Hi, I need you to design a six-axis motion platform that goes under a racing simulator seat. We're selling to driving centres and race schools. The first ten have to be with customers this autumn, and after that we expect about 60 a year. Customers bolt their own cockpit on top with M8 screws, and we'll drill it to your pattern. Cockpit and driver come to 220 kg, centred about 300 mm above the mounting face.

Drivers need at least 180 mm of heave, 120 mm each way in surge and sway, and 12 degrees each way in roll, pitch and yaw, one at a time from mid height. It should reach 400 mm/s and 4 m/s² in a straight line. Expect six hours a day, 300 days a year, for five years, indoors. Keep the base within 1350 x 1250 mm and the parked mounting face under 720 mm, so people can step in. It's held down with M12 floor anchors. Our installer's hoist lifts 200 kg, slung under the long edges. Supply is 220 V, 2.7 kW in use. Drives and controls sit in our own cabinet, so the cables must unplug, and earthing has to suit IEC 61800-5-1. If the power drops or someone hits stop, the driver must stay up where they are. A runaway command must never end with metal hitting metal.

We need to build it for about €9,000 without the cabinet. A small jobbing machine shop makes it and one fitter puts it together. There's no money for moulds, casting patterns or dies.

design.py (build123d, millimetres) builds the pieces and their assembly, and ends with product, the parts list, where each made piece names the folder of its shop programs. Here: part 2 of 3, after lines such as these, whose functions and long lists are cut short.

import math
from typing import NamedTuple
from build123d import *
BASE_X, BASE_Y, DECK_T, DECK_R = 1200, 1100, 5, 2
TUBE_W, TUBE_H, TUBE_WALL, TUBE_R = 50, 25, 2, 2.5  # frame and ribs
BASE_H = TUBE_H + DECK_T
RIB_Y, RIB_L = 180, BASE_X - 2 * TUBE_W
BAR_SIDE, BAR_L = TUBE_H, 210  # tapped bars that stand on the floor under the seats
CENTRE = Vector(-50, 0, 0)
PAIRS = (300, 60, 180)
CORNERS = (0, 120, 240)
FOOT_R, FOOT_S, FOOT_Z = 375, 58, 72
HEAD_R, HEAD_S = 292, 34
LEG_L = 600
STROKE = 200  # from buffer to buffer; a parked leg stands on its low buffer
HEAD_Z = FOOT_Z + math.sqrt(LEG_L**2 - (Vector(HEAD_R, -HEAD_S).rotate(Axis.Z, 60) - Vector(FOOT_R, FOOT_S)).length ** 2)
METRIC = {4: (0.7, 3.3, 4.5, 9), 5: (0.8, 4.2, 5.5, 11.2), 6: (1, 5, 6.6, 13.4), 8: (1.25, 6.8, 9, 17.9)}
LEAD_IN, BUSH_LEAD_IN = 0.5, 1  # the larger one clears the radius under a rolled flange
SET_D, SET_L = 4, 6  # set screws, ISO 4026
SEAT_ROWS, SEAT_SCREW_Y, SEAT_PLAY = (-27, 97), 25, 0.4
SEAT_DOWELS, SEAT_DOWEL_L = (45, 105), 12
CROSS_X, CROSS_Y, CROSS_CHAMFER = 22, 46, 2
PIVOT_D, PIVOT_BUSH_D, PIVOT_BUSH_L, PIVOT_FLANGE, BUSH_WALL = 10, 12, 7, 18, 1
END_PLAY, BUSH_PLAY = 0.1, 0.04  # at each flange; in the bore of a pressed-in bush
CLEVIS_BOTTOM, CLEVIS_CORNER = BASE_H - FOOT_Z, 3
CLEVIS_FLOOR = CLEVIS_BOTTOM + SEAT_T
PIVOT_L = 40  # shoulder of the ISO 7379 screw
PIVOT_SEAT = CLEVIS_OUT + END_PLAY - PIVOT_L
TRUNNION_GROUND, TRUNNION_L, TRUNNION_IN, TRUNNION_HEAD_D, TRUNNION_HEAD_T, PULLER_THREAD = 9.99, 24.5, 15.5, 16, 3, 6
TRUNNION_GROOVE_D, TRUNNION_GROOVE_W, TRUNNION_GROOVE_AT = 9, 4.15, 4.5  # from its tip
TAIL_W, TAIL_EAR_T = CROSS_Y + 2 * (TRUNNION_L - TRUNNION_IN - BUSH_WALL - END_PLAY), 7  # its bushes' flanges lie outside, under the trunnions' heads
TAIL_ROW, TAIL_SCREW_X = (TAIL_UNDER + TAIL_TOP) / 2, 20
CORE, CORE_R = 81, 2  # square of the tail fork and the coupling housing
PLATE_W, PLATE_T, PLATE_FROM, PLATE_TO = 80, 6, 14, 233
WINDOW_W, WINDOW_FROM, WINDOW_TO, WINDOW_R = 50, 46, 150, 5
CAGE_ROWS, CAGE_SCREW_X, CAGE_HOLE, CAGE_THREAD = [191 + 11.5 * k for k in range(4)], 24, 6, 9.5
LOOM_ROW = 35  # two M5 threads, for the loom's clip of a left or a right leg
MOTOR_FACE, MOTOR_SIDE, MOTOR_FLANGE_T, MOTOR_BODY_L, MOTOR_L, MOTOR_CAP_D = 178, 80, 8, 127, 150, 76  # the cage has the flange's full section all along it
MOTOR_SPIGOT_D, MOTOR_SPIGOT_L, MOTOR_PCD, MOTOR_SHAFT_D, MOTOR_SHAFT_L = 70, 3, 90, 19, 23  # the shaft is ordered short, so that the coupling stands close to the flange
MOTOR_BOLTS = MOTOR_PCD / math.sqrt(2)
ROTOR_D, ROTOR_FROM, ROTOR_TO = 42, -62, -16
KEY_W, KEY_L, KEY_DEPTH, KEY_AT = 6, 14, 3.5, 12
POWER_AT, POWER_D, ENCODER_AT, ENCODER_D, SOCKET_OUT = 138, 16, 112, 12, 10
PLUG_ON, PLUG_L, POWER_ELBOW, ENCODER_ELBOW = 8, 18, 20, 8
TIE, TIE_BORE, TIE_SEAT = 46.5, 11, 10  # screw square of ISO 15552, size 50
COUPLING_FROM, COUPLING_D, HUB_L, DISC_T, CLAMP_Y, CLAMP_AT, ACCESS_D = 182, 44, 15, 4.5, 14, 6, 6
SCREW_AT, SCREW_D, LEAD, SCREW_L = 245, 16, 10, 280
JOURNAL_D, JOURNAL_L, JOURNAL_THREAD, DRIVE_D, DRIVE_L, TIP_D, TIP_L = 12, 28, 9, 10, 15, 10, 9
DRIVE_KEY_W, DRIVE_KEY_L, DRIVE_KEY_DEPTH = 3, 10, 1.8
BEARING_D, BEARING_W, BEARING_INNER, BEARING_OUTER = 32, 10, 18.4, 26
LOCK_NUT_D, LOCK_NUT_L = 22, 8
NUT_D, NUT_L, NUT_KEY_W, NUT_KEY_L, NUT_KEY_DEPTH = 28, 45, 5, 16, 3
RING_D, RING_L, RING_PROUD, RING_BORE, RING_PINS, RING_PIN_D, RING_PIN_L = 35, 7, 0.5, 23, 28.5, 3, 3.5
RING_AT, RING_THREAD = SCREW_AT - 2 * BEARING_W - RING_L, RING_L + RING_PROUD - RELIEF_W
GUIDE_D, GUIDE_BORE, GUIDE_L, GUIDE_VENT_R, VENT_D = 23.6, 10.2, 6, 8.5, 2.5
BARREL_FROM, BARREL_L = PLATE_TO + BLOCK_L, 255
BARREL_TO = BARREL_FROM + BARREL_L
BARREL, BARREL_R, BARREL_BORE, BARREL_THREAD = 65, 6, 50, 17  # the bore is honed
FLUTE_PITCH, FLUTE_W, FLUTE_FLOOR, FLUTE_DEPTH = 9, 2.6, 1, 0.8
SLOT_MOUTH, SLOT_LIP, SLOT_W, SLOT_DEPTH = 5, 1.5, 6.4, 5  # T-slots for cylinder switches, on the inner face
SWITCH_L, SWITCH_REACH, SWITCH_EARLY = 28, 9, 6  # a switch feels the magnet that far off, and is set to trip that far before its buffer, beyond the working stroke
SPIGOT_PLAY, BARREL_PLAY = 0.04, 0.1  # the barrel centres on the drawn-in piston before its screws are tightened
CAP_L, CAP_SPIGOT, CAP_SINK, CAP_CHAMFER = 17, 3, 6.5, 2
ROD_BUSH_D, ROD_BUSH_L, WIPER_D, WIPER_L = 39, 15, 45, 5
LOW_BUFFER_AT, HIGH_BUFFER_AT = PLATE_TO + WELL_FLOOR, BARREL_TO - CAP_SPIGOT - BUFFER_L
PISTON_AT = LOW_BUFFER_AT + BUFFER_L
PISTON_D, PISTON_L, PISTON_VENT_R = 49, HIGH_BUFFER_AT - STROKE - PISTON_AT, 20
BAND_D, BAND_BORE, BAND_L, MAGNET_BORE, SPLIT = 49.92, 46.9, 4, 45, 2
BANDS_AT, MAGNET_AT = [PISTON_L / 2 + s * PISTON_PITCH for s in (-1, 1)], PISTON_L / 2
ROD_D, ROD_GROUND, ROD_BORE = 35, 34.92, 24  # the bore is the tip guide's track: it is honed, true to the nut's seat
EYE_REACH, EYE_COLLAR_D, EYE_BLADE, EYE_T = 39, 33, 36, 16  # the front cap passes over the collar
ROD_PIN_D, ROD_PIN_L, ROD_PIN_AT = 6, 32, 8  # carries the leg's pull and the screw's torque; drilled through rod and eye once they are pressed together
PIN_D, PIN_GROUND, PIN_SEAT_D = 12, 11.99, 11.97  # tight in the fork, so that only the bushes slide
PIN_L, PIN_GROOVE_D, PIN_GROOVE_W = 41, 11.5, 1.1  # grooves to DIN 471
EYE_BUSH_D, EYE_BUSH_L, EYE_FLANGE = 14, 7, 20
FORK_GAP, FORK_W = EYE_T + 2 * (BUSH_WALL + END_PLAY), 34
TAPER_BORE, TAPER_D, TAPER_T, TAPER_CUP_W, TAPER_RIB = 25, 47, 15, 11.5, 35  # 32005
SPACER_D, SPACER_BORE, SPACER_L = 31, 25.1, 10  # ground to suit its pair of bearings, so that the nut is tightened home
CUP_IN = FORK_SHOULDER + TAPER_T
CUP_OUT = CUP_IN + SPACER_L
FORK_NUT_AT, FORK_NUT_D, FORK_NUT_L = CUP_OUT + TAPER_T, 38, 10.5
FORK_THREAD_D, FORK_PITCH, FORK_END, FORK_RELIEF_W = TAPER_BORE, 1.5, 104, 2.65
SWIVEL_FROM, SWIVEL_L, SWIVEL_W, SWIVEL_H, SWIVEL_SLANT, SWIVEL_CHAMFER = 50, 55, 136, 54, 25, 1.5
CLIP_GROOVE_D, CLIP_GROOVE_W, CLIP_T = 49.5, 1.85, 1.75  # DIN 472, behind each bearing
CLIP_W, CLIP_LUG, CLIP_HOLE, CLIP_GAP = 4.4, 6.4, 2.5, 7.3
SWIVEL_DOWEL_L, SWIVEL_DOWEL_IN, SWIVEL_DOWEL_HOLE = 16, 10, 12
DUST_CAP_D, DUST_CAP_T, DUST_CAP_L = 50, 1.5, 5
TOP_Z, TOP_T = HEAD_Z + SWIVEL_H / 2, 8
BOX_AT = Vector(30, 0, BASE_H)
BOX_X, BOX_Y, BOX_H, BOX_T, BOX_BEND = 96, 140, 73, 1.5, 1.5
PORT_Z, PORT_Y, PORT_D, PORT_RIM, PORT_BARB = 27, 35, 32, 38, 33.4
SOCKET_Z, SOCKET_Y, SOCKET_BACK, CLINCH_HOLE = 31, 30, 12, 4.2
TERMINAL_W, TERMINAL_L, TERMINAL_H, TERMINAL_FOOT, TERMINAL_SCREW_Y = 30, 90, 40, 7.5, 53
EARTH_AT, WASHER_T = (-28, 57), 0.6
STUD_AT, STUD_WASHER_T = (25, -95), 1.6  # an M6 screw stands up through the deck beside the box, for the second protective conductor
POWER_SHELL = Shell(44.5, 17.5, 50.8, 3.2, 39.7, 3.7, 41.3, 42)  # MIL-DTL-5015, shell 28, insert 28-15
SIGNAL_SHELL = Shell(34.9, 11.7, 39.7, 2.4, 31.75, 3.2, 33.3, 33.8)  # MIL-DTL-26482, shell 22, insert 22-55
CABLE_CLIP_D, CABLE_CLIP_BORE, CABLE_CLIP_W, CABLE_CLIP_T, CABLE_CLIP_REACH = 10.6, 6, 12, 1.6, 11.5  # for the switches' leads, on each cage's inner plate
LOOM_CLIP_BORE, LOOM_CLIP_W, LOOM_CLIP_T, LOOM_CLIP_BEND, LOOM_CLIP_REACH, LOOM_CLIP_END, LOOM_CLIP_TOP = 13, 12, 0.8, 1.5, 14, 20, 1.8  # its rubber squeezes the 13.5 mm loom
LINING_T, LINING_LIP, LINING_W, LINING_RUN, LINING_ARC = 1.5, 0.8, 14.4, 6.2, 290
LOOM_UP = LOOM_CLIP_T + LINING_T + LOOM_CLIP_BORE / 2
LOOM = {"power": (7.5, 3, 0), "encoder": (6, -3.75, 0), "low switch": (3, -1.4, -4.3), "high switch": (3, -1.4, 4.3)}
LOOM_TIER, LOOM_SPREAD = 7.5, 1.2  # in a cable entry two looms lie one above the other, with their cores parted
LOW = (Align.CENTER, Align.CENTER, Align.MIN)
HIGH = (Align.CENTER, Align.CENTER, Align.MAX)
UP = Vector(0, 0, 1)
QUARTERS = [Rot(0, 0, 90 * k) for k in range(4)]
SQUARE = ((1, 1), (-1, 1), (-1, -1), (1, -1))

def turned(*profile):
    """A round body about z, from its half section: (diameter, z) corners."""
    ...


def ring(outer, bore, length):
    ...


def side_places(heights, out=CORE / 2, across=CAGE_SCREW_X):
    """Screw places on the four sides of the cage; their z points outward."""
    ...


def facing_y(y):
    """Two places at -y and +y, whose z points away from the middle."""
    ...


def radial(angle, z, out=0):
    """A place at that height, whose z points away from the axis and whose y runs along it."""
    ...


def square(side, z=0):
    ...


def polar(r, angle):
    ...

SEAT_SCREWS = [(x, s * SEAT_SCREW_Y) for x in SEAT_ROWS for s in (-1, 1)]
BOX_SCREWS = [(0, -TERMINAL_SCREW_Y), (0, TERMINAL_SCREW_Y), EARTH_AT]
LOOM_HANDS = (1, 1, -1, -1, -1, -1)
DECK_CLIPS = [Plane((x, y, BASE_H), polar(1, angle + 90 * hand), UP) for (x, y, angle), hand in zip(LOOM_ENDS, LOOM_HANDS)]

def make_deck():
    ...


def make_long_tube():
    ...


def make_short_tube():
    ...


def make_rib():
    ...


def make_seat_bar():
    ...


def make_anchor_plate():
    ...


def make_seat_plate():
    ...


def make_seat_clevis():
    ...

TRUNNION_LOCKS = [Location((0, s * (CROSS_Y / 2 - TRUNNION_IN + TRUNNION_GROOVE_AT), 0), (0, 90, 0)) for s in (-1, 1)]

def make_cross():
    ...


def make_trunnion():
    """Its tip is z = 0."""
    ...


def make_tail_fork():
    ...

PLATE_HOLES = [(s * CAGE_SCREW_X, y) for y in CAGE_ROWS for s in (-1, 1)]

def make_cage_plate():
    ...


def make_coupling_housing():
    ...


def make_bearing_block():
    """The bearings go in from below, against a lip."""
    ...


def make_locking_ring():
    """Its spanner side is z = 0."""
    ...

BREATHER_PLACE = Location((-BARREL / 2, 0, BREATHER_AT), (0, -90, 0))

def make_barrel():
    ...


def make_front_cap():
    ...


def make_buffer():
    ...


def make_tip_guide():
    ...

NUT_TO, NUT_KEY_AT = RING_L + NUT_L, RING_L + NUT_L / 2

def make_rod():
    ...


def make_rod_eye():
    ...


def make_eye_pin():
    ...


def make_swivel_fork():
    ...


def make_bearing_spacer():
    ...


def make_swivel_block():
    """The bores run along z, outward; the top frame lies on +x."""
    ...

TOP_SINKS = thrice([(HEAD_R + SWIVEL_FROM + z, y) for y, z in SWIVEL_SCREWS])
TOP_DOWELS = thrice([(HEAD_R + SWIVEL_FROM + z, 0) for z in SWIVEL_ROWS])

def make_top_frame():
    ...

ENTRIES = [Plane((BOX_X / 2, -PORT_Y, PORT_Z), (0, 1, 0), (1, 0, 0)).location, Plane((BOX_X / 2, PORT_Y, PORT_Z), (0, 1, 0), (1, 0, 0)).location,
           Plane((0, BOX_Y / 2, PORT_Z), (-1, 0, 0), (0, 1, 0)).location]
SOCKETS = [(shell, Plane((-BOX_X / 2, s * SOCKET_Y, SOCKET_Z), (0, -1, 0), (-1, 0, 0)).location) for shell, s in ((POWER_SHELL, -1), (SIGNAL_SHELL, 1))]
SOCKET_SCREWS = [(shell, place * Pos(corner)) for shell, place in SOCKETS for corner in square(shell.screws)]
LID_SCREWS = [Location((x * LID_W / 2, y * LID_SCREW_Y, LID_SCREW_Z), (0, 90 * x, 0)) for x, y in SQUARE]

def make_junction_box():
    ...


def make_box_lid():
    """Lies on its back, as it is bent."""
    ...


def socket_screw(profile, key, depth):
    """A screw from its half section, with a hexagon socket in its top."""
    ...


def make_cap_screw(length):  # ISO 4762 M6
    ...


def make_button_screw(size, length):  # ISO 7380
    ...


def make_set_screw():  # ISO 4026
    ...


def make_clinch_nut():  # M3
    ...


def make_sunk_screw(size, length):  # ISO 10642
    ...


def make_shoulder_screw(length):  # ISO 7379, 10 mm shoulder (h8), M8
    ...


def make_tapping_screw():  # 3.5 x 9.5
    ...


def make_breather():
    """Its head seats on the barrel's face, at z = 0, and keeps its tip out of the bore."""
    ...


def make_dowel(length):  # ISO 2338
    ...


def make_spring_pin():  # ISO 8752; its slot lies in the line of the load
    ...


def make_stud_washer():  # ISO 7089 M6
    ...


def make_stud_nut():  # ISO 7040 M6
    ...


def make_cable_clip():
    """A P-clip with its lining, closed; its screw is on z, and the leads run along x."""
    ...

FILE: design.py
def make_loom_clip():
    """The band of a P-clip, closed; the loom runs along y above the origin, and the screw stands on +x."""
    loop, bend = LOOM_UP - LOOM_CLIP_T / 2, LOOM_CLIP_BEND + LOOM_CLIP_T / 2
    upper = LOOM_CLIP_TOP - LOOM_CLIP_T / 2
    fall = math.degrees(math.asin((LOOM_UP - upper - bend) / (loop + bend)))
    knee = polar(loop + bend, fall)[0]
    with BuildPart() as band:
        with BuildLine(Plane.XZ) as path:
            Line((LOOM_CLIP_END, LOOM_CLIP_T / 2), (0, LOOM_CLIP_T / 2))
            CenterArc((0, LOOM_UP), loop, -90, -270 - fall)
            CenterArc((knee, upper + bend), bend, 180 - fall, 90 + fall)
            Line((knee, upper), (LOOM_CLIP_END, upper))
        with BuildSketch(Plane((LOOM_CLIP_END, 0, LOOM_CLIP_T / 2), (0, 1, 0), (-1, 0, 0))):
            Rectangle(LOOM_CLIP_W, LOOM_CLIP_T)
        sweep(path=path.line)
        with Locations((LOOM_CLIP_REACH, 0)):
            Hole(5.3 / 2)
        fillet(band.edges().filter_by(Axis.Z).group_by(Axis.X)[-1], 0.4 * LOOM_CLIP_W)
    return band.part


def make_loom_clip_lining():
    """A rubber channel that grips the band's edges; the screw presses its lips flat on the face below."""
    with BuildPart() as lining:
        with BuildSketch(Plane.YZ) as section:
            with Locations((0, (LOOM_CLIP_T + LINING_T - LINING_LIP) / 2)):
                Rectangle(LINING_W, LOOM_CLIP_T + LINING_T + LINING_LIP)
            with Locations((0, LOOM_CLIP_T / 2)):
                Rectangle(LOOM_CLIP_W + 0.1, LOOM_CLIP_T + 0.1, mode=Mode.SUBTRACT)
            Rectangle(LOOM_CLIP_W - 4, 2 * LINING_LIP, align=(Align.CENTER, Align.MAX), mode=Mode.SUBTRACT)
        extrude(amount=LINING_RUN)
        revolve(section.sketch, Axis((0, 0, LOOM_UP), (0, 1, 0)), LINING_ARC)
        split(bisect_by=Plane.XY)
    return lining.part


def make_circlip(groove):  # DIN 471, 1 thick
    with BuildPart() as clip:
        with BuildSketch():
            with Locations((0, 0.35)):
                Circle(groove / 2 + 1.45)
            with Locations((0, -groove / 2 - 0.8)):
                RectangleRounded(0.85 * groove, 4, 1)
            Circle(groove / 2, mode=Mode.SUBTRACT)
            Rectangle(0.27 * groove, groove, align=(Align.CENTER, Align.MAX), mode=Mode.SUBTRACT)
            with Locations(*[(s * 0.28 * groove, -groove / 2 - 1.3) for s in (-1, 1)]):
                Circle(0.75, mode=Mode.SUBTRACT)
        extrude(amount=1)
    return clip.part


def make_bore_circlip():  # DIN 472
    outer = CLIP_GROOVE_D / 2
    reach, across = outer - CLIP_LUG + CLIP_HOLE, CLIP_GAP / 2 + CLIP_HOLE  # a plier hole from the middle of the ring, and of the gap
    turn = math.asin(across / reach)
    with BuildPart() as clip:
        with BuildSketch() as flat:
            Circle(outer + CLIP_W)
            with Locations((0, -0.2 * CLIP_W)):
                Circle(outer - 0.8 * CLIP_W, mode=Mode.SUBTRACT)
            with Locations(Rot(0, 0, math.degrees(turn))):
                with Locations((-CLIP_GAP / 4, -outer)):
                    Rectangle(2 * CLIP_HOLE + CLIP_GAP / 2, 2 * CLIP_LUG)
            mirror(about=Plane.YZ)
            Circle(outer, mode=Mode.INTERSECT)
            Rectangle(CLIP_GAP, 2 * outer, align=(Align.CENTER, Align.MAX), mode=Mode.SUBTRACT)
            fillet(flat.vertices(), 0.2 * CLIP_W)
            with Locations(*[(s * across, -reach * math.cos(turn)) for s in (-1, 1)]):
                Circle(CLIP_HOLE / 2, mode=Mode.SUBTRACT)
        extrude(amount=CLIP_T)
    return clip.part


def make_flanged_bush(shaft, length, flange):
    """Steel-backed PTFE bush; its flange stands on z = 0."""
    outer, end, bore = shaft + 2 * BUSH_WALL, BUSH_WALL - length, shaft + BUSH_PLAY
    return turned((bore, end), (outer - 0.4, end), (outer, end + 0.6), (outer, 0), (flange, 0), (flange, BUSH_WALL), (bore + 1, BUSH_WALL), (bore, BUSH_WALL - 0.5))


def make_rod_bush():
    return turned((ROD_D, 0), (ROD_BUSH_D - 0.7, 0), (ROD_BUSH_D, 1), (ROD_BUSH_D, ROD_BUSH_L - 1), (ROD_BUSH_D - 0.7, ROD_BUSH_L), (ROD_D, ROD_BUSH_L))


def make_wiper():
    return turned((ROD_D + 2, 0), (WIPER_D, 0), (WIPER_D, WIPER_L), (ROD_D + 4, WIPER_L), (ROD_GROUND + 1, WIPER_L + 2), (ROD_GROUND, WIPER_L + 2), (ROD_GROUND, WIPER_L + 1), (ROD_D + 2, 2))


def make_motor_case():
    """The flange's face is z = 0; the leads of brake and encoder run forward inside the case to the sockets, which face -x."""
    with BuildPart() as case:
        with BuildSketch():
            RectangleRounded(MOTOR_SIDE, MOTOR_SIDE, 4)
        extrude(amount=-MOTOR_FLANGE_T)
        with BuildSketch():
            Rectangle(MOTOR_SIDE, MOTOR_SIDE)
            Rectangle(MOTOR_SIDE - 2, MOTOR_SIDE - 2, rotation=45, mode=Mode.INTERSECT)
        extrude(amount=-MOTOR_BODY_L)
        with BuildSketch(Plane.XY.offset(-MOTOR_FLANGE_T - 4)):  # cooling flutes
            with PolarLocations(MOTOR_SIDE / 2, 4):
                with Locations((0, -11), (0, 11)):
                    Rectangle(3, 3)
        extrude(amount=MOTOR_FLANGE_T + 8 - MOTOR_BODY_L, mode=Mode.SUBTRACT)
        add(turned((0, -MOTOR_L), (MOTOR_CAP_D - 4, -MOTOR_L), (MOTOR_CAP_D, 2 - MOTOR_L), (MOTOR_CAP_D, -MOTOR_BODY_L), (0, -MOTOR_BODY_L)))
        Cylinder((MOTOR_SPIGOT_D - SPIGOT_PLAY) / 2, MOTOR_SPIGOT_L, align=LOW)
        with Locations(*square(MOTOR_BOLTS)):
            Hole(METRIC[6][2] / 2)
        for at, d in ((POWER_AT, POWER_D), (ENCODER_AT, ENCODER_D)):
            with Locations(Location((-MOTOR_SIDE / 2, 0, at - MOTOR_FACE), (0, -90, 0))):
                Cylinder(d / 2, SOCKET_OUT, align=LOW)
                with Locations((0, 0, SOCKET_OUT)):
                    add(keyed_pin(d - 4, PLUG_ON), mode=Mode.SUBTRACT)
        add(turned((0, MOTOR_SPIGOT_L), (MOTOR_SHAFT_D + 0.1, MOTOR_SPIGOT_L), (MOTOR_SHAFT_D + 0.1, ROTOR_TO + 0.1), (ROTOR_D + 1, ROTOR_TO + 0.1), (ROTOR_D + 1, ROTOR_FROM - 0.1),
                   (MOTOR_SHAFT_D + 0.1, ROTOR_FROM - 0.1), (MOTOR_SHAFT_D + 0.1, -MOTOR_BODY_L - 1), (0, -MOTOR_BODY_L - 1)), mode=Mode.SUBTRACT)
    return case.part


def make_motor_rotor():
    with BuildPart() as rotor:
        add(turned((0, -MOTOR_BODY_L), (MOTOR_SHAFT_D, -MOTOR_BODY_L), (MOTOR_SHAFT_D, ROTOR_FROM), (ROTOR_D, ROTOR_FROM), (ROTOR_D, ROTOR_TO), (MOTOR_SHAFT_D, ROTOR_TO),
                   (MOTOR_SHAFT_D, MOTOR_SHAFT_L - LEAD_IN), (MOTOR_SHAFT_D - 2 * LEAD_IN, MOTOR_SHAFT_L), (0, MOTOR_SHAFT_L)))
        with Locations(KEY_PLACE):
            add(make_key(KEY_W, KEY_L), mode=Mode.SUBTRACT)
    return rotor.part


KEY_PLACE = Plane((0, KEY_DEPTH - MOTOR_SHAFT_D / 2, KEY_AT), (0, 0, 1), (0, -1, 0)).location
DRIVE_KEY_PLACE = Plane((0, DRIVE_KEY_DEPTH - DRIVE_D / 2, -JOURNAL_L - DRIVE_L / 2), (0, 0, 1), (0, -1, 0)).location


def make_key(width, length):  # DIN 6885 A
    with BuildPart() as key:
        with BuildSketch():
            SlotOverall(length, width)
        extrude(amount=width)
    return key.part


def keyed_pin(d, length):
    """The insert of a keyed plug, down from z = 0."""
    with BuildPart() as pin:
        with BuildSketch():
            Circle(d / 2)
            with Locations((d / 2, 0)):
                Rectangle(2, 2, mode=Mode.SUBTRACT)
        extrude(amount=-length)
    return pin.part


def make_plug(d, cable, elbow):
    """An elbow plug; its cable leaves toward -x, that far above the socket."""
    top = elbow + d / 2
    with BuildPart() as plug:
        add(turned((0, 0), (d + 2, 0), (d + 2, 2), (d - 1, 2.5), (d - 1, top - 1), (d - 3, top), (0, top)))
        with Locations(Location((0, 0, elbow), (0, -90, 0))):
            add(turned((0, 0), (cable + 4, 0), (cable + 4, PLUG_L - 5), (cable + 2, PLUG_L), (0, PLUG_L)))
        add(keyed_pin(d - 4, PLUG_ON))
    return plug.part


def make_coupling():
    length = 2 * HUB_L + DISC_T
    with BuildPart() as coupling:
        add(turned((MOTOR_SHAFT_D, 0), (COUPLING_D, 0), (COUPLING_D, HUB_L), (COUPLING_D - 10, HUB_L), (COUPLING_D - 10, HUB_L + 1.5), (COUPLING_D - 1, HUB_L + 1.5),
                   (COUPLING_D - 1, HUB_L + DISC_T - 1.5), (COUPLING_D - 10, HUB_L + DISC_T - 1.5), (COUPLING_D - 10, HUB_L + DISC_T), (COUPLING_D, HUB_L + DISC_T), (COUPLING_D, length),
                   (DRIVE_D, length), (DRIVE_D, HUB_L + DISC_T), (MOTOR_SHAFT_D + 2, HUB_L + DISC_T), (MOTOR_SHAFT_D + 2, HUB_L), (MOTOR_SHAFT_D, HUB_L)))
        Box(KEY_W, MOTOR_SHAFT_D / 2 + 2.8, HUB_L + 1, align=(Align.CENTER, Align.MAX, Align.MIN), mode=Mode.SUBTRACT)
        with Locations((0, 0, length)):
            Box(DRIVE_KEY_W, DRIVE_D / 2 + 1.4, HUB_L, align=(Align.CENTER, Align.MAX, Align.MAX), mode=Mode.SUBTRACT)
        for z, slit in ((CLAMP_AT, 0), (length - CLAMP_AT, length - 2 * CLAMP_AT)):  # each hub has a slit and a clamp screw across it
            with Locations((0, 0, slit)):
                Box(1.5, COUPLING_D, 2 * CLAMP_AT, align=(Align.CENTER, Align.MIN, Align.MIN), mode=Mode.SUBTRACT)
            with Locations(Location((0, CLAMP_Y, z), (0, 90, 0))):
                with Locations((0, 0, 6)):
                    Cylinder(4, COUPLING_D, align=LOW, mode=Mode.SUBTRACT)
                add(socket_screw([(0, -6), (4, -6), (4, 6), (7, 6), (7, 10), (0, 10)], 3, 2.5))
    return coupling.part


def make_ball_screw():
    """The shoulder that seats on the bearings is z = 0."""
    end = -JOURNAL_L - DRIVE_L
    with BuildPart() as screw:
        add(turned((0, end), (DRIVE_D - 1, end), (DRIVE_D, end + 0.5), (DRIVE_D, -JOURNAL_L), (JOURNAL_D, -JOURNAL_L), (JOURNAL_D, 0), (SCREW_D, 0), (SCREW_D, SCREW_L - 0.8), (SCREW_D - 1.6, SCREW_L),
                   (TIP_D, SCREW_L), (TIP_D, SCREW_L + GUIDE_L), (9.6, SCREW_L + GUIDE_L), (9.6, SCREW_L + GUIDE_L + PIN_GROOVE_W), (TIP_D, SCREW_L + GUIDE_L + PIN_GROOVE_W),
                   (TIP_D, SCREW_L + TIP_L - 0.5), (TIP_D - 1, SCREW_L + TIP_L), (0, SCREW_L + TIP_L)))
        with Locations(DRIVE_KEY_PLACE):
            add(make_key(DRIVE_KEY_W, DRIVE_KEY_L), mode=Mode.SUBTRACT)
    return screw.part


def make_ball_nut():
    with BuildPart() as nut:
        Cylinder((NUT_D - 0.02) / 2, NUT_L, align=LOW)
        chamfer(nut.edges().filter_by(GeomType.CIRCLE), LEAD_IN)
        Hole(SCREW_D / 2 + 0.2)
        with Locations(Plane((NUT_D / 2 - NUT_KEY_DEPTH, 0, NUT_L / 2), (0, 0, 1), (1, 0, 0))):
            add(make_key(NUT_KEY_W, NUT_KEY_L), mode=Mode.SUBTRACT)
    return nut.part


def make_bearing_inner():
    return ring(BEARING_INNER, JOURNAL_D, BEARING_W)


def make_bearing_outer():
    """With its balls and seals."""
    seal = BEARING_INNER + 0.1
    return turned((BEARING_OUTER, 0), (BEARING_D - 1.2, 0), (BEARING_D, 0.6), (BEARING_D, BEARING_W - 0.6), (BEARING_D - 1.2, BEARING_W), (BEARING_OUTER, BEARING_W),
                  (BEARING_OUTER, BEARING_W - 0.5), (seal, BEARING_W - 0.5), (seal, 0.5), (BEARING_OUTER, 0.5))


def make_lock_nut(thread, outer, length, face):
    """Slotted and self-locking; its top bears on the bearing's inner ring."""
    with BuildPart() as nut:
        add(turned((thread, 0), (outer, 0), (outer, length - 2), (face, length - 1), (face, length), (thread, length)))
        with PolarLocations(outer / 2, 4):
            Box(3.6, round(outer / 7), length, align=LOW, mode=Mode.SUBTRACT)
    return nut.part


def make_taper_cup():
    """Its back is z = 0."""
    return turned((37.4, 0), (TAPER_D - 1.2, 0), (TAPER_D, 0.6), (TAPER_D, TAPER_CUP_W), (44, TAPER_CUP_W))


def make_taper_cone():
    """With its rollers and cage, as one band; its back is z = TAPER_T."""
    return turned((TAPER_BORE, 0), (SPACER_D, 0), (SPACER_D, 1.2), (38, 1.2), (43.6, 11), (TAPER_RIB, 12.2), (TAPER_RIB, TAPER_T), (TAPER_BORE + 1.2, TAPER_T), (TAPER_BORE, TAPER_T - 0.6))


def make_dust_cap():
    grip = TAPER_D + 0.4
    return turned((0, DUST_CAP_T), (DUST_CAP_D - 1, DUST_CAP_T), (DUST_CAP_D, 0), (grip, 0), (grip, 1 - DUST_CAP_L), (TAPER_D - 1, -DUST_CAP_L), (TAPER_D - 4, -DUST_CAP_L), (TAPER_D - 4, 0), (0, 0))


def make_split_ring(outer, bore):
    """A guide band or the magnet, which is sprung into its groove in the piston."""
    with BuildPart() as band:
        with BuildSketch():
            Circle(outer / 2)
            Circle(bore / 2, mode=Mode.SUBTRACT)
            Rectangle(outer, SPLIT, align=(Align.MIN, Align.CENTER), mode=Mode.SUBTRACT)
        extrude(amount=BAND_L / 2, both=True)
    return band.part


def make_limit_switch():
    """Its sole is x = 0, on the floor of the slot, and its back stands toward -x."""
    with BuildPart() as switch:
        Box(SLOT_DEPTH, SLOT_MOUTH - 0.2, SWITCH_L, align=(Align.MAX, Align.CENTER, Align.CENTER))
        with Locations(Location((-SLOT_DEPTH, 0, SWITCH_L / 2 - 4), (0, -90, 0))):
            Box(3, 0.6, 0.8, align=HIGH, mode=Mode.SUBTRACT)
    return switch.part


def make_cable_entry():
    with BuildPart() as entry:
        add(turned((0, -BOX_T - 4), (PORT_D - 2, -BOX_T - 4), (PORT_BARB, -BOX_T - 0.6), (PORT_BARB, -BOX_T), (PORT_D, -BOX_T), (PORT_D, 0), (PORT_RIM, 0), (PORT_RIM - 2, 3), (0, 3)))
        for d, across, above in LOOM.values():
            with Locations(*[(LOOM_SPREAD * across, LOOM_SPREAD * above + s * LOOM_TIER) for s in (-1, 1)]):
                Hole(d / 2)
    return entry.part


def make_panel_socket(shell):
    """The back of its flange is z = 0."""
    front = shell.flange_t + shell.coupling_l
    with BuildPart() as socket:
        with BuildSketch():
            RectangleRounded(shell.flange, shell.flange, shell.screw_hole)
        extrude(amount=shell.flange_t)
        Cylinder(shell.coupling_d / 2, front, align=LOW)
        Cylinder(shell.back_d / 2, SOCKET_BACK, align=HIGH)
        with Locations(*square(shell.screws)):
            Hole(shell.screw_hole / 2)
        with Locations((0, 0, front)):
            add(keyed_pin(shell.coupling_d - 6, shell.coupling_l - 2), mode=Mode.SUBTRACT)
    return socket.part


def make_terminal_block():
    with BuildPart() as block:
        Box(TERMINAL_W, TERMINAL_L, TERMINAL_H, align=LOW)
        Box(TERMINAL_W / 2, 2 * TERMINAL_SCREW_Y + 12, TERMINAL_FOOT, align=LOW)
        with Locations(*BOX_SCREWS[:2]):
            Hole(METRIC[5][2] / 2)
        with Locations((0, 0, TERMINAL_H)):  # four clamp points a pole
            with GridLocations(7, 3.5, 4, 24):
                Box(4, 2.5, 3, align=HIGH, mode=Mode.SUBTRACT)
    return block.part


def make_toothed_washer():  # DIN 6797 A, M5, pressed flat
    with BuildPart() as washer:
        add(ring(10, 5.3, WASHER_T))
        with PolarLocations(5, 8):
            Box(2.4, 1.6, WASHER_T, align=LOW, mode=Mode.SUBTRACT)
    return washer.part


def make_ring_terminal():
    with BuildPart() as lug:
        with BuildSketch():
            Circle(9.5 / 2)
            Rectangle(9, 4.8, align=(Align.MIN, Align.CENTER))
            Circle(5.3 / 2, mode=Mode.SUBTRACT)
        extrude(amount=1)
        with Locations(Location((7.5, 0, 2.8), (0, 90, 0))):
            add(ring(5.6, 3.6, 6))
    return lug.part


# ---------------------------------------------------------------- where everything stands
class Leg:
    """The frames of one leg: each but the seat's, whose y is level, has its y on the joint's second axis."""

    def __init__(self, pair, side):
        self.pair, self.side = pair, side
        self.radial, self.outward = Vector(polar(1, pair)), Vector(polar(1, pair + 60 * side))
        self.foot = CENTRE + Vector(FOOT_R, side * FOOT_S, FOOT_Z).rotate(Axis.Z, pair)
        self.head = CENTRE + Vector(HEAD_R, -side * HEAD_S, HEAD_Z).rotate(Axis.Z, pair + 60 * side)
        self.along = (self.head - self.foot).normalized()
        self.across, self.pin = self.along.cross(self.radial).normalized(), self.along.cross(self.outward).normalized()
        self.out = self.across.cross(self.along)
        self.seat = Plane(self.foot, self.radial, UP).location
        self.cross = Plane(self.foot, self.radial, self.radial.cross(self.across)).location
        self.tube = Plane(self.foot, self.out, self.along).location
        self.rod = Plane(self.foot, self.pin.cross(self.along), self.along).location
        self.fork = Plane(self.head, self.pin.cross(self.outward), self.outward).location

    def point(self, x, y, z):
        return self.foot + self.way(x, y, z)

    def way(self, x, y, z):
        return self.out * x + self.across * y + self.along * z


LEGS = [Leg(pair, side) for pair in PAIRS for side in (1, -1)]
BLOCKS = [Plane(CENTRE + Vector(*polar(HEAD_R + SWIVEL_FROM, a), HEAD_Z), UP, polar(1, a)).location for a in CORNERS]
FLIP = Rot(180, 0, 0)
SWITCH_IN = SWITCH_EARLY - SWITCH_REACH
SWITCHES = [(y, PISTON_AT + MAGNET_AT + out) for y, out in ((FLUTE_PITCH, SWITCH_IN), (-FLUTE_PITCH, STROKE - SWITCH_IN))]  # across, along; each has its nose toward its end of the barrel
# The first screw of the inner plate is a longer one, which also holds the clip of the switches' leads
CAGE_PLACES, CLIPPED = side_places(CAGE_ROWS, CORE / 2 + PLATE_T), 2 * len(PLATE_HOLES)
CLIP_PLACE = CAGE_PLACES.pop(CLIPPED)


def up(z):
    return Pos(0, 0, z)


def each(frame, *places):
    """Those places in the named frame of every leg."""
    return [getattr(leg, frame) * place for leg in LEGS for place in places]


def leg_lengths(surge=0, sway=0, heave=0, roll=0, pitch=0, yaw=0):
    """How far each rod stands out for a pose of the top frame."""
    middle = CENTRE + UP * HEAD_Z
    heads = [(leg.head - middle).rotate(Axis.X, roll).rotate(Axis.Y, pitch).rotate(Axis.Z, yaw) + middle + Vector(surge, sway, heave) for leg in LEGS]
    return [round((head - leg.foot).length - LEG_L, 1) for head, leg in zip(heads, LEGS)]


def cage_clip(leg, hand):
    """A loom's clip, low on the inner plate. A loom that leaves toward the pair's other leg dips to pass beneath it."""
    dip = LOOM_DIPS[hand != leg.side]
    to_screw = Vector(0, 0, -1).rotate(Axis.X, -hand * dip)
    return Plane(Vector(-CORE / 2 - PLATE_T, hand * CAGE_SCREW_X, LOOM_ROW) - to_screw * LOOM_CLIP_REACH, to_screw, (-1, 0, 0))


LOOM_DIPS = (10, 60)
LOOM_KNEES = {"power": ((-63, -4.5, 68), (0.25, 0.45, -1)), "encoder": ((-54, 3, 61), (0.25, 0.6, -1))}  # the fixed bends from the plugs into a clip that dips little
LOOM_CLIPS = [place for leg, hand, on_deck in zip(LEGS, LOOM_HANDS, DECK_CLIPS) for place in (leg.tube * cage_clip(leg, hand).location, on_deck.location)]
LOOM_SCREW = Pos(LOOM_CLIP_REACH, 0, LOOM_CLIP_TOP)
# Between its two clips each loom is a free loop; these points and headings only tell how it lies when parked.
# The loops are 285, 295 and over 600 long, and their clips are never more than 222, 269 and 485 apart in any mix of the legs' ends.
# In the rated poses they bend to R70 or more, which is 9 diameters of the power cable; only the worst of those mixes bends one to R35.
FRONT_LOOPS = [[((254, -177, 52), (1, 1, -0.45)), ((278, -125, 40), (0.1, 1, -0.1)), ((264, -70, 39), (-0.7, 1, 0))],
               [((160, -239, 50), (0.75, 1, -0.4)), ((182, -157, 39), (-0.1, 1, 0))]]
REAR_LOOPS = [[((x, -y, z), (u, -v, w)) for (x, y, z), (u, v, w) in loop] for loop in FRONT_LOOPS[::-1]]
LEFT_LOOPS = [[((-350, 90, 42), (0.35, 1, -0.1)), ((-260, 225, 54), (0.7, 1, 0.35)), ((-130, 315, 104), (1, 0.05, -0.05))],
              [((-325, 205, 46), (0.6, 1, 0)), ((-245, 295, 72), (1, 0.9, 0.5)), ((-130, 345, 116), (1, 0.05, 0))]]
LOOM_LOOPS = FRONT_LOOPS + REAR_LOOPS + LEFT_LOOPS

def leg_cables(n, leg):
    cylinder, hand, entry = f"cylinder {n + 1}", LOOM_HANDS[n], Plane(Pos(BOX_AT) * ENTRIES[n // 2])
    inward, mouth = -entry.z_dir, entry.origin + UP * LOOM_TIER * hand * leg.side
    depth = (BOX_Y - TERMINAL_L) / 2 if n > 3 else (BOX_X - TERMINAL_W) / 2
    socket, down = -MOTOR_SIDE / 2 - SOCKET_OUT, (0, 0, -1)
    starts = {"power": [((socket - POWER_ELBOW, 0, POWER_AT - PLUG_L), down)], "encoder": [((socket - ENCODER_ELBOW, 0, ENCODER_AT - PLUG_L), down)]}
    if hand == leg.side:
        for name, ((x, y, z), (u, v, w)) in LOOM_KNEES.items():
            starts[name].append(((x, hand * y, z), (u, hand * v, w)))
    for name, (y, z) in zip(("low switch", "high switch"), SWITCHES):
        slot, wall = SLOT_DEPTH / 2 - BARREL / 2, -(CORE + CABLE_CLIP_D) / 2 - PLATE_T
        clip = CAGE_SCREW_X - CABLE_CLIP_REACH + math.copysign(LOOM[name][0] / 2, y)
        if name == "low switch":  # its lead leaves upward and turns over
            tail, bend = z + SWITCH_L / 2, (slot - wall) / 2
            starts[name] = [((slot, y, tail), UP), ((slot - bend, y, tail + bend), (-1, 0, 0)), ((wall, y, tail), down)]
        else:
            starts[name] = [((slot, y, z - SWITCH_L / 2), down), ((slot, y, BARREL_FROM + 19), down)]
        starts[name] += [(p, down) for p in ((wall, y, PLATE_TO + 3), (wall, clip, CAGE_ROWS[0] + CABLE_CLIP_W), (wall, clip, WINDOW_TO), (socket + 2, clip, ENCODER_AT))]

    def through_clip(body, clip, left, top):
        middle, heading = clip.origin + clip.z_dir * LOOM_UP, clip.y_dir * -hand
        return [[body, middle + left * across + top * above + heading * s * LINING_W / 2, heading] for s in (-1, 1)]

    def in_line(point, heading, spread=1):
        heading = Vector(heading).normalized()
        left = UP.cross(heading).normalized()
        return ["base", Vector(point) + (left * hand * across + heading.cross(left) * above) * spread, heading]

    on_cage, on_deck = Plane(LOOM_CLIPS[2 * n]), DECK_CLIPS[n]
    for name, (d, across, above) in LOOM.items():
        yield {"d": d, "finish": "black rubber", "through": [
            *[[cylinder, leg.point(*p), leg.way(*heading)] for p, heading in starts[name]],
            *through_clip(cylinder, on_cage, on_cage.z_dir, -on_cage.x_dir),
            *[in_line(p, heading) for p, heading in LOOM_LOOPS[n]],
            *through_clip("base", on_deck, on_deck.x_dir, UP),
            in_line(mouth - inward * 4, inward, LOOM_SPREAD), in_line(mouth + inward * depth, inward, LOOM_SPREAD)]}


def box_cables():
    def run(d, finish, *points):
        return {"d": d, "finish": finish, "through": [["base", BOX_AT + Vector(p), heading] for p, heading in points]}

    for s in (-1, 1):
        yield run(12, "black rubber", ((-TERMINAL_W / 2, s * SOCKET_Y, SOCKET_Z), (-1, 0, 0)), ((SOCKET_BACK - BOX_X / 2, s * SOCKET_Y, SOCKET_Z), (-1, 0, 0)))
    x, y = EARTH_AT
    yield run(3, "green plastic", ((x, y - 13, BOX_T + 2.8), (0, -1, 0)), ((-TERMINAL_W / 2, y - 32, BOX_T + 5), (1, 0, 0)))


if __name__ == "__main__":
    deck, long_tube, short_tube, rib, seat_bar, anchor_plate = make_deck(), make_long_tube(), make_short_tube(), make_rib(), make_seat_bar(), make_anchor_plate()
    seat_plate, seat_clevis, cross, trunnion, tail_fork, cage_plate = make_seat_plate(), make_seat_clevis(), make_cross(), make_trunnion(), make_tail_fork(), make_cage_plate()
    housing, bearing_block, locking_ring, barrel, front_cap = make_coupling_housing(), make_bearing_block(), make_locking_ring(), make_barrel(), make_front_cap()
    buffer, tip_guide, bearing_spacer = make_buffer(), make_tip_guide(), make_bearing_spacer()
    rod, rod_eye, eye_pin, swivel_fork, swivel_block, top_frame = make_rod(), make_rod_eye(), make_eye_pin(), make_swivel_fork(), make_swivel_block(), make_top_frame()
    motor_case, motor_rotor, key, coupling, ball_screw, ball_nut = make_motor_case(), make_motor_rotor(), make_key(KEY_W, KEY_L), make_coupling(), make_ball_screw(), make_ball_nut()
    bearing_inner, bearing_outer, taper_cup, taper_cone = make_bearing_inner(), make_bearing_outer(), make_taper_cup(), make_taper_cone()
    lock_nut, swivel_nut = make_lock_nut(JOURNAL_D, LOCK_NUT_D, LOCK_NUT_L, BEARING_INNER), make_lock_nut(FORK_THREAD_D, FORK_NUT_D, FORK_NUT_L, TAPER_RIB - 2)
    pivot_bush, eye_bush = make_flanged_bush(PIVOT_D, PIVOT_BUSH_L, PIVOT_FLANGE), make_flanged_bush(PIN_D, EYE_BUSH_L, EYE_FLANGE)
    rod_bush, wiper, guide_band, magnet_ring = make_rod_bush(), make_wiper(), make_split_ring(BAND_D, BAND_BORE), make_split_ring(PISTON_D, MAGNET_BORE)
    limit_switch, dust_cap, cable_clip, loom_clip, lining = make_limit_switch(), make_dust_cap(), make_cable_clip(), make_loom_clip(), make_loom_clip_lining()
    power_plug, encoder_plug = make_plug(POWER_D, LOOM["power"][0], POWER_ELBOW), make_plug(ENCODER_D, LOOM["encoder"][0], ENCODER_ELBOW)
    pivot_screw, set_screw, tip_circlip, pin_circlip = make_shoulder_screw(PIVOT_L), make_set_screw(), make_circlip(9.6), make_circlip(PIN_GROOVE_D)
    seat_screw, frame_screw, tie_screw, cap_screw = make_sunk_screw(8, 25), make_sunk_screw(8, 20), make_cap_screw(75), make_cap_screw(20)
    button_14, button_16, button_8, button_m3 = make_button_screw(5, 14), make_button_screw(5, 16), make_button_screw(5, 8), make_button_screw(3, 8)
    cable_entry, clinch_nut, tapping_screw, bore_circlip = make_cable_entry(), make_clinch_nut(), make_tapping_screw(), make_bore_circlip()
    drive_key, breather, spring_pin, seat_dowel, frame_dowel = make_key(DRIVE_KEY_W, DRIVE_KEY_L), make_breather(), make_spring_pin(), make_dowel(SEAT_DOWEL_L), make_dowel(SWIVEL_DOWEL_L)
    box, top, plug_x = Pos(BOX_AT), Pos(CENTRE) * up(TOP_Z), -MOTOR_SIDE / 2 - SOCKET_OUT
    taper_places = [up(CUP_IN) * FLIP, up(CUP_OUT)]
    bearing_places = [up(SCREW_AT - BEARING_W), up(SCREW_AT - 2 * BEARING_W)]

    assembly = Compound(children=[
        up(TUBE_H) * deck,  # Deck-1
        *[Rot(0, 0, a) * Pos(0, (TUBE_W - BASE_Y) / 2, TUBE_H / 2) * long_tube for a in (0, 180)],  # Long frame tube
        *[Rot(0, 0, a) * Pos(0, (TUBE_W - BASE_X) / 2, TUBE_H / 2) * short_tube for a in (90, 270)],  # Short frame tube
        *[Pos(0, s * RIB_Y, TUBE_H / 2) * rib for s in (-1, 1)],  # Rib
        *[Pos(CENTRE) * Rot(0, 0, a) * Pos(FOOT_R + row, 0, BAR_SIDE / 2) * seat_bar for a in PAIRS for row in SEAT_ROWS],  # Seat bar
        *[Pos(-x * (BASE_X / 2 - TUBE_W), -y * (BASE_Y / 2 - TUBE_W)) * q * anchor_plate for (x, y), q in zip(SQUARE, QUARTERS)],  # Anchor plate
        *[p * seat_plate for p in each("seat", up(CLEVIS_BOTTOM))],  # Seat plate
        *[p * seat_clevis for p in each("seat", Pos())],  # Seat clevis
        *[p * seat_screw for p in each("seat", *[Pos(x, y, CLEVIS_FLOOR) for x, y in SEAT_SCREWS])],  # Seat screw
        *[p * seat_dowel for p in each("seat", *[Pos(x, 0, CLEVIS_FLOOR - SEAT_DOWEL_L) for x in SEAT_DOWELS])],  # Seat dowel
        *[p * pivot_screw for p in each("seat", Location((PIVOT_SEAT, 0, 0), (0, 90, 0)))],  # Pivot screw, thread lock
        *[p * cross for p in each("cross", Pos())],  # Cross
        *[p * pivot_bush for p in each("cross", *[Location((s * CROSS_X / 2, 0, 0), (0, 90 * s, 0)) for s in (-1, 1)])],  # Cross bush
        *[p * trunnion for p in each("cross", *facing_y(CROSS_Y / 2 - TRUNNION_IN))],  # Trunnion
        *[p * set_screw for p in each("cross", *[lock * up(TRUNNION_GROOVE_D / 2 + SET_L) for lock in TRUNNION_LOCKS])],  # Cross set screw, thread lock
        *[p * tail_fork for p in each("tube", Pos())],  # Tail fork
        *[p * pivot_bush for p in each("tube", *facing_y(TAIL_W / 2))],  # Tail bush
        *[p * cage_plate for p in each("tube", *[q * Plane.YZ.offset(CORE / 2).location for q in QUARTERS])],  # Cage plate
        *[p * button_14 for p in each("tube", *CAGE_PLACES)],  # Cage screw, thread lock
        *[p * cable_clip for p in each("tube", CLIP_PLACE)],  # Cable clip
        *[p * button_16 for p in each("tube", CLIP_PLACE * up(CABLE_CLIP_T))],  # Clip screw, thread lock
        *[p * button_14 for p in each("tube", *side_places([TAIL_ROW], CORE / 2 + PLATE_T, TAIL_SCREW_X))],  # Tail screw, thread lock
        *[p * loom_clip for p in LOOM_CLIPS],  # Loom clip
        *[p * lining for p in LOOM_CLIPS],  # Loom clip lining
        *[p * LOOM_SCREW * button_8 for p in LOOM_CLIPS[::2]],  # Loom screw, thread lock
        *[p * LOOM_SCREW * button_8 for p in LOOM_CLIPS[1::2]],  # Deck clip screw
        *[p * motor_case for p in each("tube", up(MOTOR_FACE))],  # Servo motor
        *[p * motor_rotor for p in each("tube", up(MOTOR_FACE))],  # Servo motor rotor
        *[p * key for p in each("tube", up(MOTOR_FACE) * KEY_PLACE)],  # Motor key
        *[p * cap_screw for p in each("tube", *[Pos(c) * FLIP for c in square(MOTOR_BOLTS, MOTOR_FACE - MOTOR_FLANGE_T)])],  # Motor screw
        *[p * power_plug for p in each("tube", Location((plug_x, 0, POWER_AT), (0, -90, 0)))],  # Power plug
        *[p * encoder_plug for p in each("tube", Location((plug_x, 0, ENCODER_AT), (0, -90, 0)))],  # Encoder plug
        *[p * housing for p in each("tube", up(MOTOR_FACE))],  # Coupling housing
        *[p * tie_screw for p in each("tube", *[Pos(c) * FLIP for c in square(TIE, MOTOR_FACE + TIE_SEAT)])],  # Tie screw
        *[p * coupling for p in each("tube", up(COUPLING_FROM))],  # Coupling
        *[p * bearing_block for p in each("tube", up(PLATE_TO))],  # Bearing block
        *[p * bearing_outer for p in each("tube", *bearing_places)],  # Screw bearing outer ring
        *[p * bearing_inner for p in each("tube", *bearing_places)],  # Screw bearing inner ring
        *[p * locking_ring for p in each("tube", up(RING_AT))],  # Bearing ring
        *[p * lock_nut for p in each("tube", up(SCREW_AT - 2 * BEARING_W - LOCK_NUT_L))],  # Lock nut
        *[p * ball_screw for p in each("tube", up(SCREW_AT))],  # Ball screw
        *[p * drive_key for p in each("tube", up(SCREW_AT) * DRIVE_KEY_PLACE)],  # Screw key
        *[p * tip_guide for p in each("tube", up(SCREW_AT + SCREW_L))],  # Tip guide
        *[p * tip_circlip for p in each("tube", up(SCREW_AT + SCREW_L + GUIDE_L))],  # Tip circlip
        *[p * barrel for p in each("tube", up(BARREL_FROM))],  # Barrel
        *[p * breather for p in each("tube", up(BARREL_FROM) * BREATHER_PLACE)],  # Breather plug
        *[p * limit_switch for p in each("tube", *[Pos(SLOT_DEPTH - BARREL / 2, y, z) * turn for (y, z), turn in zip(SWITCHES, (FLIP, Pos()))])],  # Limit switch
        *[p * front_cap for p in each("tube", up(BARREL_TO))],  # Front cap
        *[p * rod_bush for p in each("tube", up(BARREL_TO - CAP_SPIGOT))],  # Rod bush
        *[p * wiper for p in each("tube", up(BARREL_TO + CAP_L - WIPER_L))],  # Wiper
        *[p * buffer for p in each("tube", up(LOW_BUFFER_AT))],  # Low buffer
        *[p * buffer for p in each("tube", up(HIGH_BUFFER_AT))],  # High buffer
        *[p * cap_screw for p in each("tube", *[Pos(c) for c in square(TIE, BARREL_TO + CAP_L - CAP_SINK)])],  # Cap screw
        *[p * rod for p in each("rod", up(PISTON_AT))],  # Rod
        *[p * ball_nut for p in each("rod", up(PISTON_AT + RING_L))],  # Ball nut
        *[p * locking_ring for p in each("rod", up(PISTON_AT))],  # Piston lock ring
        *[p * set_screw for p in each("rod", radial(0, PISTON_AT + NUT_KEY_AT, NUT_D / 2 - NUT_KEY_DEPTH + SET_L))],  # Rod set screw, thread lock
        *[p * guide_band for p in each("rod", *[up(PISTON_AT + z) for z in BANDS_AT])],  # Guide band
        *[p * magnet_ring for p in each("rod", up(PISTON_AT + MAGNET_AT))],  # Magnet ring
        *[p * spring_pin for p in each("rod", radial(0, LEG_L - EYE_REACH - ROD_PIN_AT))],  # Rod pin
        *[p * rod_eye for p in each("rod", up(LEG_L))],  # Rod eye
        *[p * eye_bush for p in each("rod", *[up(LEG_L) * f for f in facing_y(EYE_T / 2)])],  # Eye bush
        *[p * swivel_fork for p in each("fork", Pos())],  # Swivel fork
        *[p * eye_pin for p in each("fork", Rot(90, 0, 0))],  # Eye pin
        *[p * pin_circlip for p in each("fork", *facing_y(FORK_W / 2 + END_PLAY))],  # Pin circlip
        *[p * taper_cone for p in each("fork", *taper_places)],  # Swivel bearing inner ring
        *[p * taper_cup for p in each("fork", *taper_places)],  # Swivel bearing outer ring
        *[p * bore_circlip for p in each("fork", up(CUP_IN), up(CUP_OUT - CLIP_T))],  # Bore circlip
        *[p * bearing_spacer for p in each("fork", up(CUP_IN))],  # Bearing spacer
        *[p * swivel_nut for p in each("fork", up(FORK_NUT_AT + FORK_NUT_L) * FLIP)],  # Swivel nut
        *[p * dust_cap for p in each("fork", up(SWIVEL_FROM + SWIVEL_L))],  # Dust cap
        *[p * swivel_block for p in BLOCKS],  # Swivel block
        top * top_frame,  # Top frame-1
        *[top * Pos(x, y, TOP_T) * frame_screw for x, y in TOP_SINKS],  # Frame screw
        *[top * Pos(x, y, -SWIVEL_DOWEL_IN) * frame_dowel for x, y in TOP_DOWELS],  # Frame dowel
        box * make_junction_box(),  # Junction box-1
        box * up(BOX_H + BOX_T) * FLIP * make_box_lid(),  # Box lid-1
        *[box * p * tapping_screw for p in LID_SCREWS],  # Lid screw
        *[box * p * Rot(0, 0, 90 + 90 * hand) * cable_entry for p, hand in zip(ENTRIES, LOOM_HANDS[::2])],  # Cable entry
        box * SOCKETS[0][1] * make_panel_socket(POWER_SHELL),  # Power socket-1
        box * SOCKETS[1][1] * make_panel_socket(SIGNAL_SHELL),  # Signal socket-1
        *[box * p * up(shell.flange_t) * button_m3 for shell, p in SOCKET_SCREWS],  # Socket screw
        *[box * p * up(-BOX_T) * FLIP * clinch_nut for shell, p in SOCKET_SCREWS],  # Clinch nut
        box * up(BOX_T) * make_terminal_block(),  # Terminal block-1
        *[box * Pos(x, y, BOX_T + TERMINAL_FOOT) * button_14 for x, y in BOX_SCREWS[:2]],  # Terminal screw
        box * Pos(*EARTH_AT, BOX_T) * Rot(0, 0, -90) * make_ring_terminal(),  # Earth lug-1
        box * Pos(*EARTH_AT, BOX_T + 1) * make_toothed_washer(),  # Toothed lock washer-1
        box * Pos(*EARTH_AT, BOX_T + 1 + WASHER_T) * button_8,  # Earth screw-1
        Pos(*STUD_AT, TUBE_H) * FLIP * cap_screw,  # Earth stud-1
        Pos(*STUD_AT, BASE_H) * make_stud_washer(),  # Earth washer-1
        Pos(*STUD_AT, BASE_H + STUD_WASHER_T) * make_stud_nut(),  # Earth nut-1
    ])

    # ------------------------------------------------------------ the product
    PIVOT, CAGE, TAIL, CLIP_SCREW = "Pivot screw, thread lock", "Cage screw, thread lock", "Tail screw, thread lock", "Clip screw, thread lock"
    CROSS_SET, ROD_SET, LOOM_FIX = "Cross set screw, thread lock", "Rod set screw, thread lock", "Loom screw, thread lock"
    INNER, OUTER, CONE, CUP = "Screw bearing inner ring", "Screw bearing outer ring", "Swivel bearing inner ring", "Swivel bearing outer ring"
    PER_LEG = {"Seat screw": 4, "Seat dowel": 2, "Cross bush": 2, "Trunnion": 2, CROSS_SET: 2, "Tail bush": 2, "Cage plate": 4, CAGE: len(CAGE_PLACES), TAIL: 8, "Motor screw": 4, "Tie screw": 4,
               INNER: 2, OUTER: 2, "Limit switch": 2, "Cap screw": 4, "Guide band": 2, "Eye bush": 2, "Pin circlip": 2, CONE: 2, CUP: 2, "Bore circlip": 2, "Loom clip": 2, "Loom clip lining": 2}

    def of(n, *names):
        """The copies of those pieces in leg n."""
        return [f"{name}-{n * PER_LEG.get(name, 1) + k + 1}" for name in names for k in range(PER_LEG.get(name, 1))]

    def copies(name, count):
        return [f"{name}-{k + 1}" for k in range(count)]

    def loom_clips(n):
        """Band and lining of leg n's clip on the cage, and of its clip on the deck."""
        return [list(pair) for pair in zip(of(n, "Loom clip"), of(n, "Loom clip lining"))]

    def put(what, way, travel):
        return {"put": what, "from": way, "travel": travel}

    def made(folder, material, finish, *threads):
        return {"folder": folder, "material": material, "finish": finish, **({"threads": list(threads)} if threads else {})}

    def bought(name, material, finish, grams, *threads):
        return {"bought": name, "material": material, "finish": finish, "grams": grams, **({"threads": list(threads)} if threads else {})}

    def screw(size):
        return {"bought": size, "finish": "blackened steel"}

    def thread(male, d, pitch, z0, z1):
        return {"male": male, "d": d, "pitch": pitch, "from": [0, 0, z0], "to": [0, 0, z1]}

    def leg_joints(n, leg):
        k = n + 1
        yield {"name": f"foot roll {k}", "type": "hinge", "on": "base", "moves": f"cross {k}", "at": leg.foot, "axis": leg.radial * -leg.side, "range": [-43, 31]}
        yield {"name": f"foot pitch {k}", "type": "hinge", "on": f"cross {k}", "moves": f"cylinder {k}", "at": leg.foot, "axis": -leg.across, "range": [-36, 28]}
        yield {"name": f"leg {k}", "type": "turn-slide", "on": f"cylinder {k}", "moves": f"rod {k}", "at": leg.point(0, 0, BARREL_TO), "axis": leg.along, "range": [0, STROKE]}
        yield {"name": f"screw {k}", "type": "hinge", "on": f"cylinder {k}", "moves": f"screw {k}", "at": leg.point(0, 0, SCREW_AT - BEARING_W), "axis": leg.along}
        yield {"name": f"head pitch {k}", "type": "hinge", "on": f"rod {k}", "moves": f"fork {k}", "at": leg.head, "axis": leg.pin, "range": [-39, 46]}

    def leg_bodies(n):
        k = n + 1
        return {f"cross {k}": of(n, "Cross", "Cross bush", "Trunnion", CROSS_SET),
                f"cylinder {k}": of(n, "Barrel", "Tail fork", "Tail bush", "Cage plate", CAGE, TAIL, "Cable clip", CLIP_SCREW, LOOM_FIX, "Servo motor", "Motor screw", "Power plug", "Encoder plug", "Coupling housing",
                                    "Tie screw", "Bearing block", OUTER, "Bearing ring", "Breather plug", "Limit switch", "Front cap", "Rod bush", "Wiper", "Low buffer", "High buffer", "Cap screw") + loom_clips(n)[0],
                # The tip guide floats: the screw turns in it while it slides in the rod
                f"screw {k}": of(n, "Ball screw", "Servo motor rotor", "Motor key", "Screw key", "Coupling", INNER, "Lock nut", "Tip guide", "Tip circlip"),
                f"rod {k}": of(n, "Rod", "Ball nut", "Piston lock ring", ROD_SET, "Guide band", "Magnet ring", "Rod pin", "Rod eye", "Eye bush"),
                f"fork {k}": of(n, "Swivel fork", "Eye pin", "Pin circlip", CONE, "Bearing spacer", "Swivel nut")}

    def block_of(leg):
        return f"Swivel block-{CORNERS.index((leg.pair + 60 * leg.side) % 360) + 1}"

    def leg_joins(n, leg):
        for pieces, host, how in (
                (["Seat clevis"], "Seat plate", "weld"),  # MAG fillet round both cheeks
                (["Seat dowel"], "Seat plate", "press"), (["Rod eye", "Rod pin"], "Rod", "press"), (["Eye pin"], "Swivel fork", "press"), (["Trunnion"], "Cross", "press"),
                (["Cross bush"], "Cross", "press"), (["Tail bush"], "Tail fork", "press"), (["Eye bush"], "Rod eye", "press"), (["Rod bush", "Wiper"], "Front cap", "press"),
                (["Motor key"], "Servo motor rotor", "press"), (["Screw key"], "Ball screw", "press"), (["Servo motor rotor", "Ball screw"], "Coupling", "clamp"),
                (["Power plug", "Encoder plug"], "Servo motor", "press"),  # pushed on, then locked by their coupling rings
                (["Low buffer"], "Bearing block", "glue"), (["High buffer"], "Front cap", "glue"), (["Limit switch"], "Barrel", "clamp"),
                (["Guide band", "Magnet ring"], "Rod", "snap"), (["Tip circlip"], "Ball screw", "snap"), (["Pin circlip"], "Eye pin", "snap")):
            yield from ([copy, *of(n, host), how] for copy in of(n, *pieces))
        yield [*of(n, "Dust cap"), block_of(leg), "press"]
        yield from ([copy, block_of(leg), "snap"] for copy in of(n, "Bore circlip"))

    def leg_order(n, leg):
        k, head, tail = n + 1, leg.along, -leg.along
        sides = [leg.out, leg.across, -leg.out, -leg.across]

        def both(name, way, travel):
            return [put([copy], way * s, travel) for copy, s in zip(of(n, name), (-1, 1))]

        def group(name, *steps):
            return {"group": f"{name} {k}", "steps": list(steps)}

        inner, outer, cage, tails, flank = of(n, INNER), of(n, OUTER), of(n, CAGE), of(n, TAIL), leg.pin.cross(leg.along)
        rows = [cage[:8], cage[8:CLIPPED] + tails[2:4], cage[CLIPPED:-8] + tails[4:6], cage[-8:] + tails[6:]]
        yield group("eye", {"put": of(n, "Rod eye")}, *both("Eye bush", leg.pin, 10))
        yield group("rod", {"put": of(n, "Rod")}, put([f"@eye {k}"], head, 16), put(of(n, "Rod pin"), flank, 40),
                    put(of(n, "Guide band")[1:], tail, 20), put(of(n, "Magnet ring"), tail, 15), put(of(n, "Guide band")[:1], tail, 10))
        yield group("ball screw", {"put": of(n, "Ball screw", "Ball nut")}, put(of(n, "Tip guide"), head, 15), put(of(n, "Tip circlip"), head, 5),
                    put([f"@rod {k}"], head, 280), put(of(n, ROD_SET), flank, 10), put(of(n, "Piston lock ring"), tail, 70))
        yield group("cap", {"put": of(n, "Front cap")}, put(of(n, "Rod bush"), tail, 20), put(of(n, "Wiper"), head, 10), put(of(n, "High buffer"), tail, 5))
        yield group("motor", {"put": of(n, "Servo motor", "Servo motor rotor")}, put(of(n, "Motor key"), -leg.across, 8))
        yield group("cross", {"put": of(n, "Cross")}, *both("Cross bush", leg.radial, 10))
        yield group("tail", {"put": of(n, "Tail fork")}, *both("Tail bush", leg.across, 10), put([f"@cross {k}"], tail, 30), *both("Trunnion", leg.across, 27), put(of(n, CROSS_SET), leg.radial, 10))
        yield group(
            "leg", {"put": of(n, "Bearing block")}, put([inner[0], outer[0]], tail, 30), put([inner[1], outer[1]], tail, 20), put(of(n, "Low buffer"), head, 20),
            put([f"@ball screw {k}"], head, 65), put(of(n, "Lock nut"), tail, 30), put(of(n, "Bearing ring"), tail, 30), put(of(n, "Screw key"), -leg.across, 5), put(of(n, "Coupling"), tail, 20),
            put(of(n, "Barrel"), head, 370), put(of(n, "Coupling housing"), tail, 60), put(of(n, "Tie screw"), tail, 102), put(of(n, "Breather plug", "Limit switch"), -leg.out, 10),
            put([f"@cap {k}"], head, 140), put(of(n, "Cap screw"), head, 30), put([f"@motor {k}"], tail, 40), put(of(n, "Motor screw"), tail, 25),
            put(of(n, "Cage plate")[:1], sides[0], 10), put(rows[0], sides[0], 16), put([f"@tail {k}"], tail, 45), put(tails[:2], sides[0], 16),
            *[step for q in (1, 2, 3) for step in (put(of(n, "Cage plate")[q:q + 1], sides[q], 15), put(rows[q], sides[q], 16))],
            put(of(n, "Cable clip"), sides[2], 15), put(loom_clips(n)[0], sides[2], 15), put(of(n, CLIP_SCREW, LOOM_FIX), sides[2], 18))
        yield put([f"@leg {k}"], UP, 45)
        yield put(of(n, PIVOT), leg.radial, 60)

    def corner_order(angle):
        way, legs = Vector(polar(1, angle)), [n for n, leg in enumerate(LEGS) if (leg.pair + 60 * leg.side) % 360 == angle]
        steps = [{"put": [block_of(LEGS[legs[0]])]}]
        for n in legs:  # block, forks and bearings are built and set on the bench
            inner, outer = zip(of(n, CONE), of(n, CUP))
            yield {"group": f"fork {n + 1}", "steps": [{"put": of(n, "Swivel fork")}, put(list(inner), way, 60), put(of(n, "Bearing spacer"), way, 45)]}
            steps += [put([copy], way * s, 32) for copy, s in zip(of(n, "Bore circlip"), (-1, 1))]
            steps += [put([f"@fork {n + 1}"], -way, 60), put(list(outer), way, 32), put(of(n, "Swivel nut"), way, 20), put(of(n, "Dust cap"), way, 8)]
        yield {"group": f"block {angle}", "steps": steps}
        yield put([f"@block {angle}"], way, 35)
        for n in legs:  # each pin is pressed in from its upper end
            pin = LEGS[n].pin
            yield put(of(n, "Eye pin"), pin * math.copysign(1, pin.Z), 45)
            yield from ({"put": [copy], "path": [pin * s * 6, -way * 50]} for copy, s in zip(of(n, "Pin circlip"), (-1, 1)))

    STEEL, S355, ALU, GREY, BLACK = "mild steel S235", "structural steel S355", "aluminium 6061-T6", "#8e908c paint", "#17181b paint"
    ANODISED = "black anodised"
    MOTOR = ("AC servo motor, 80 mm flange, 220 V, 750 W, 2.39 N m, 3000 rpm, with 24 V holding brake 3.2 N m and 17-bit multi-turn absolute encoder, "
             f"{MOTOR_L} long behind its flange, keyed shaft shortened to {MOTOR_SHAFT_L}")
    BALL_SCREW = f"ball screw {SCREW_D} x {LEAD}, thread {SCREW_L} long, with preloaded cylindrical nut {NUT_D} x {NUT_L} with keyway and wipers, 10.8 kN dynamic, 23.5 kN static"
    LOOM_CLIP = "P-clip 13 mm, band 12 wide, rubber-lined steel, M5"
    ANGULAR, TAPER = "angular contact ball bearing 7201 B 2RS, 12 x 32 x 10", "taper roller bearing 32005, 25 x 47 x 15"
    LINED, SHOULDER = "mild steel strip with sintered bronze and PTFE lining", thread(True, 8, 1.25, -2.8, -13)
    FRAME_TUBES = ["Long frame tube-1", "Short frame tube-1", "Long frame tube-2", "Short frame tube-2"]
    MID, HEAVE = 108.5, 200  # the platform works about that height, and its legs stay 8 mm off their buffers

    product = {
        "name": "Six-axis racing simulator motion platform (Stewart platform)",
        "yearly": 60,
        "pieces": {
            "Deck": made("deck", STEEL, GREY),
            "Long frame tube": made("long_tube", STEEL, GREY),
            "Short frame tube": made("short_tube", STEEL, GREY),
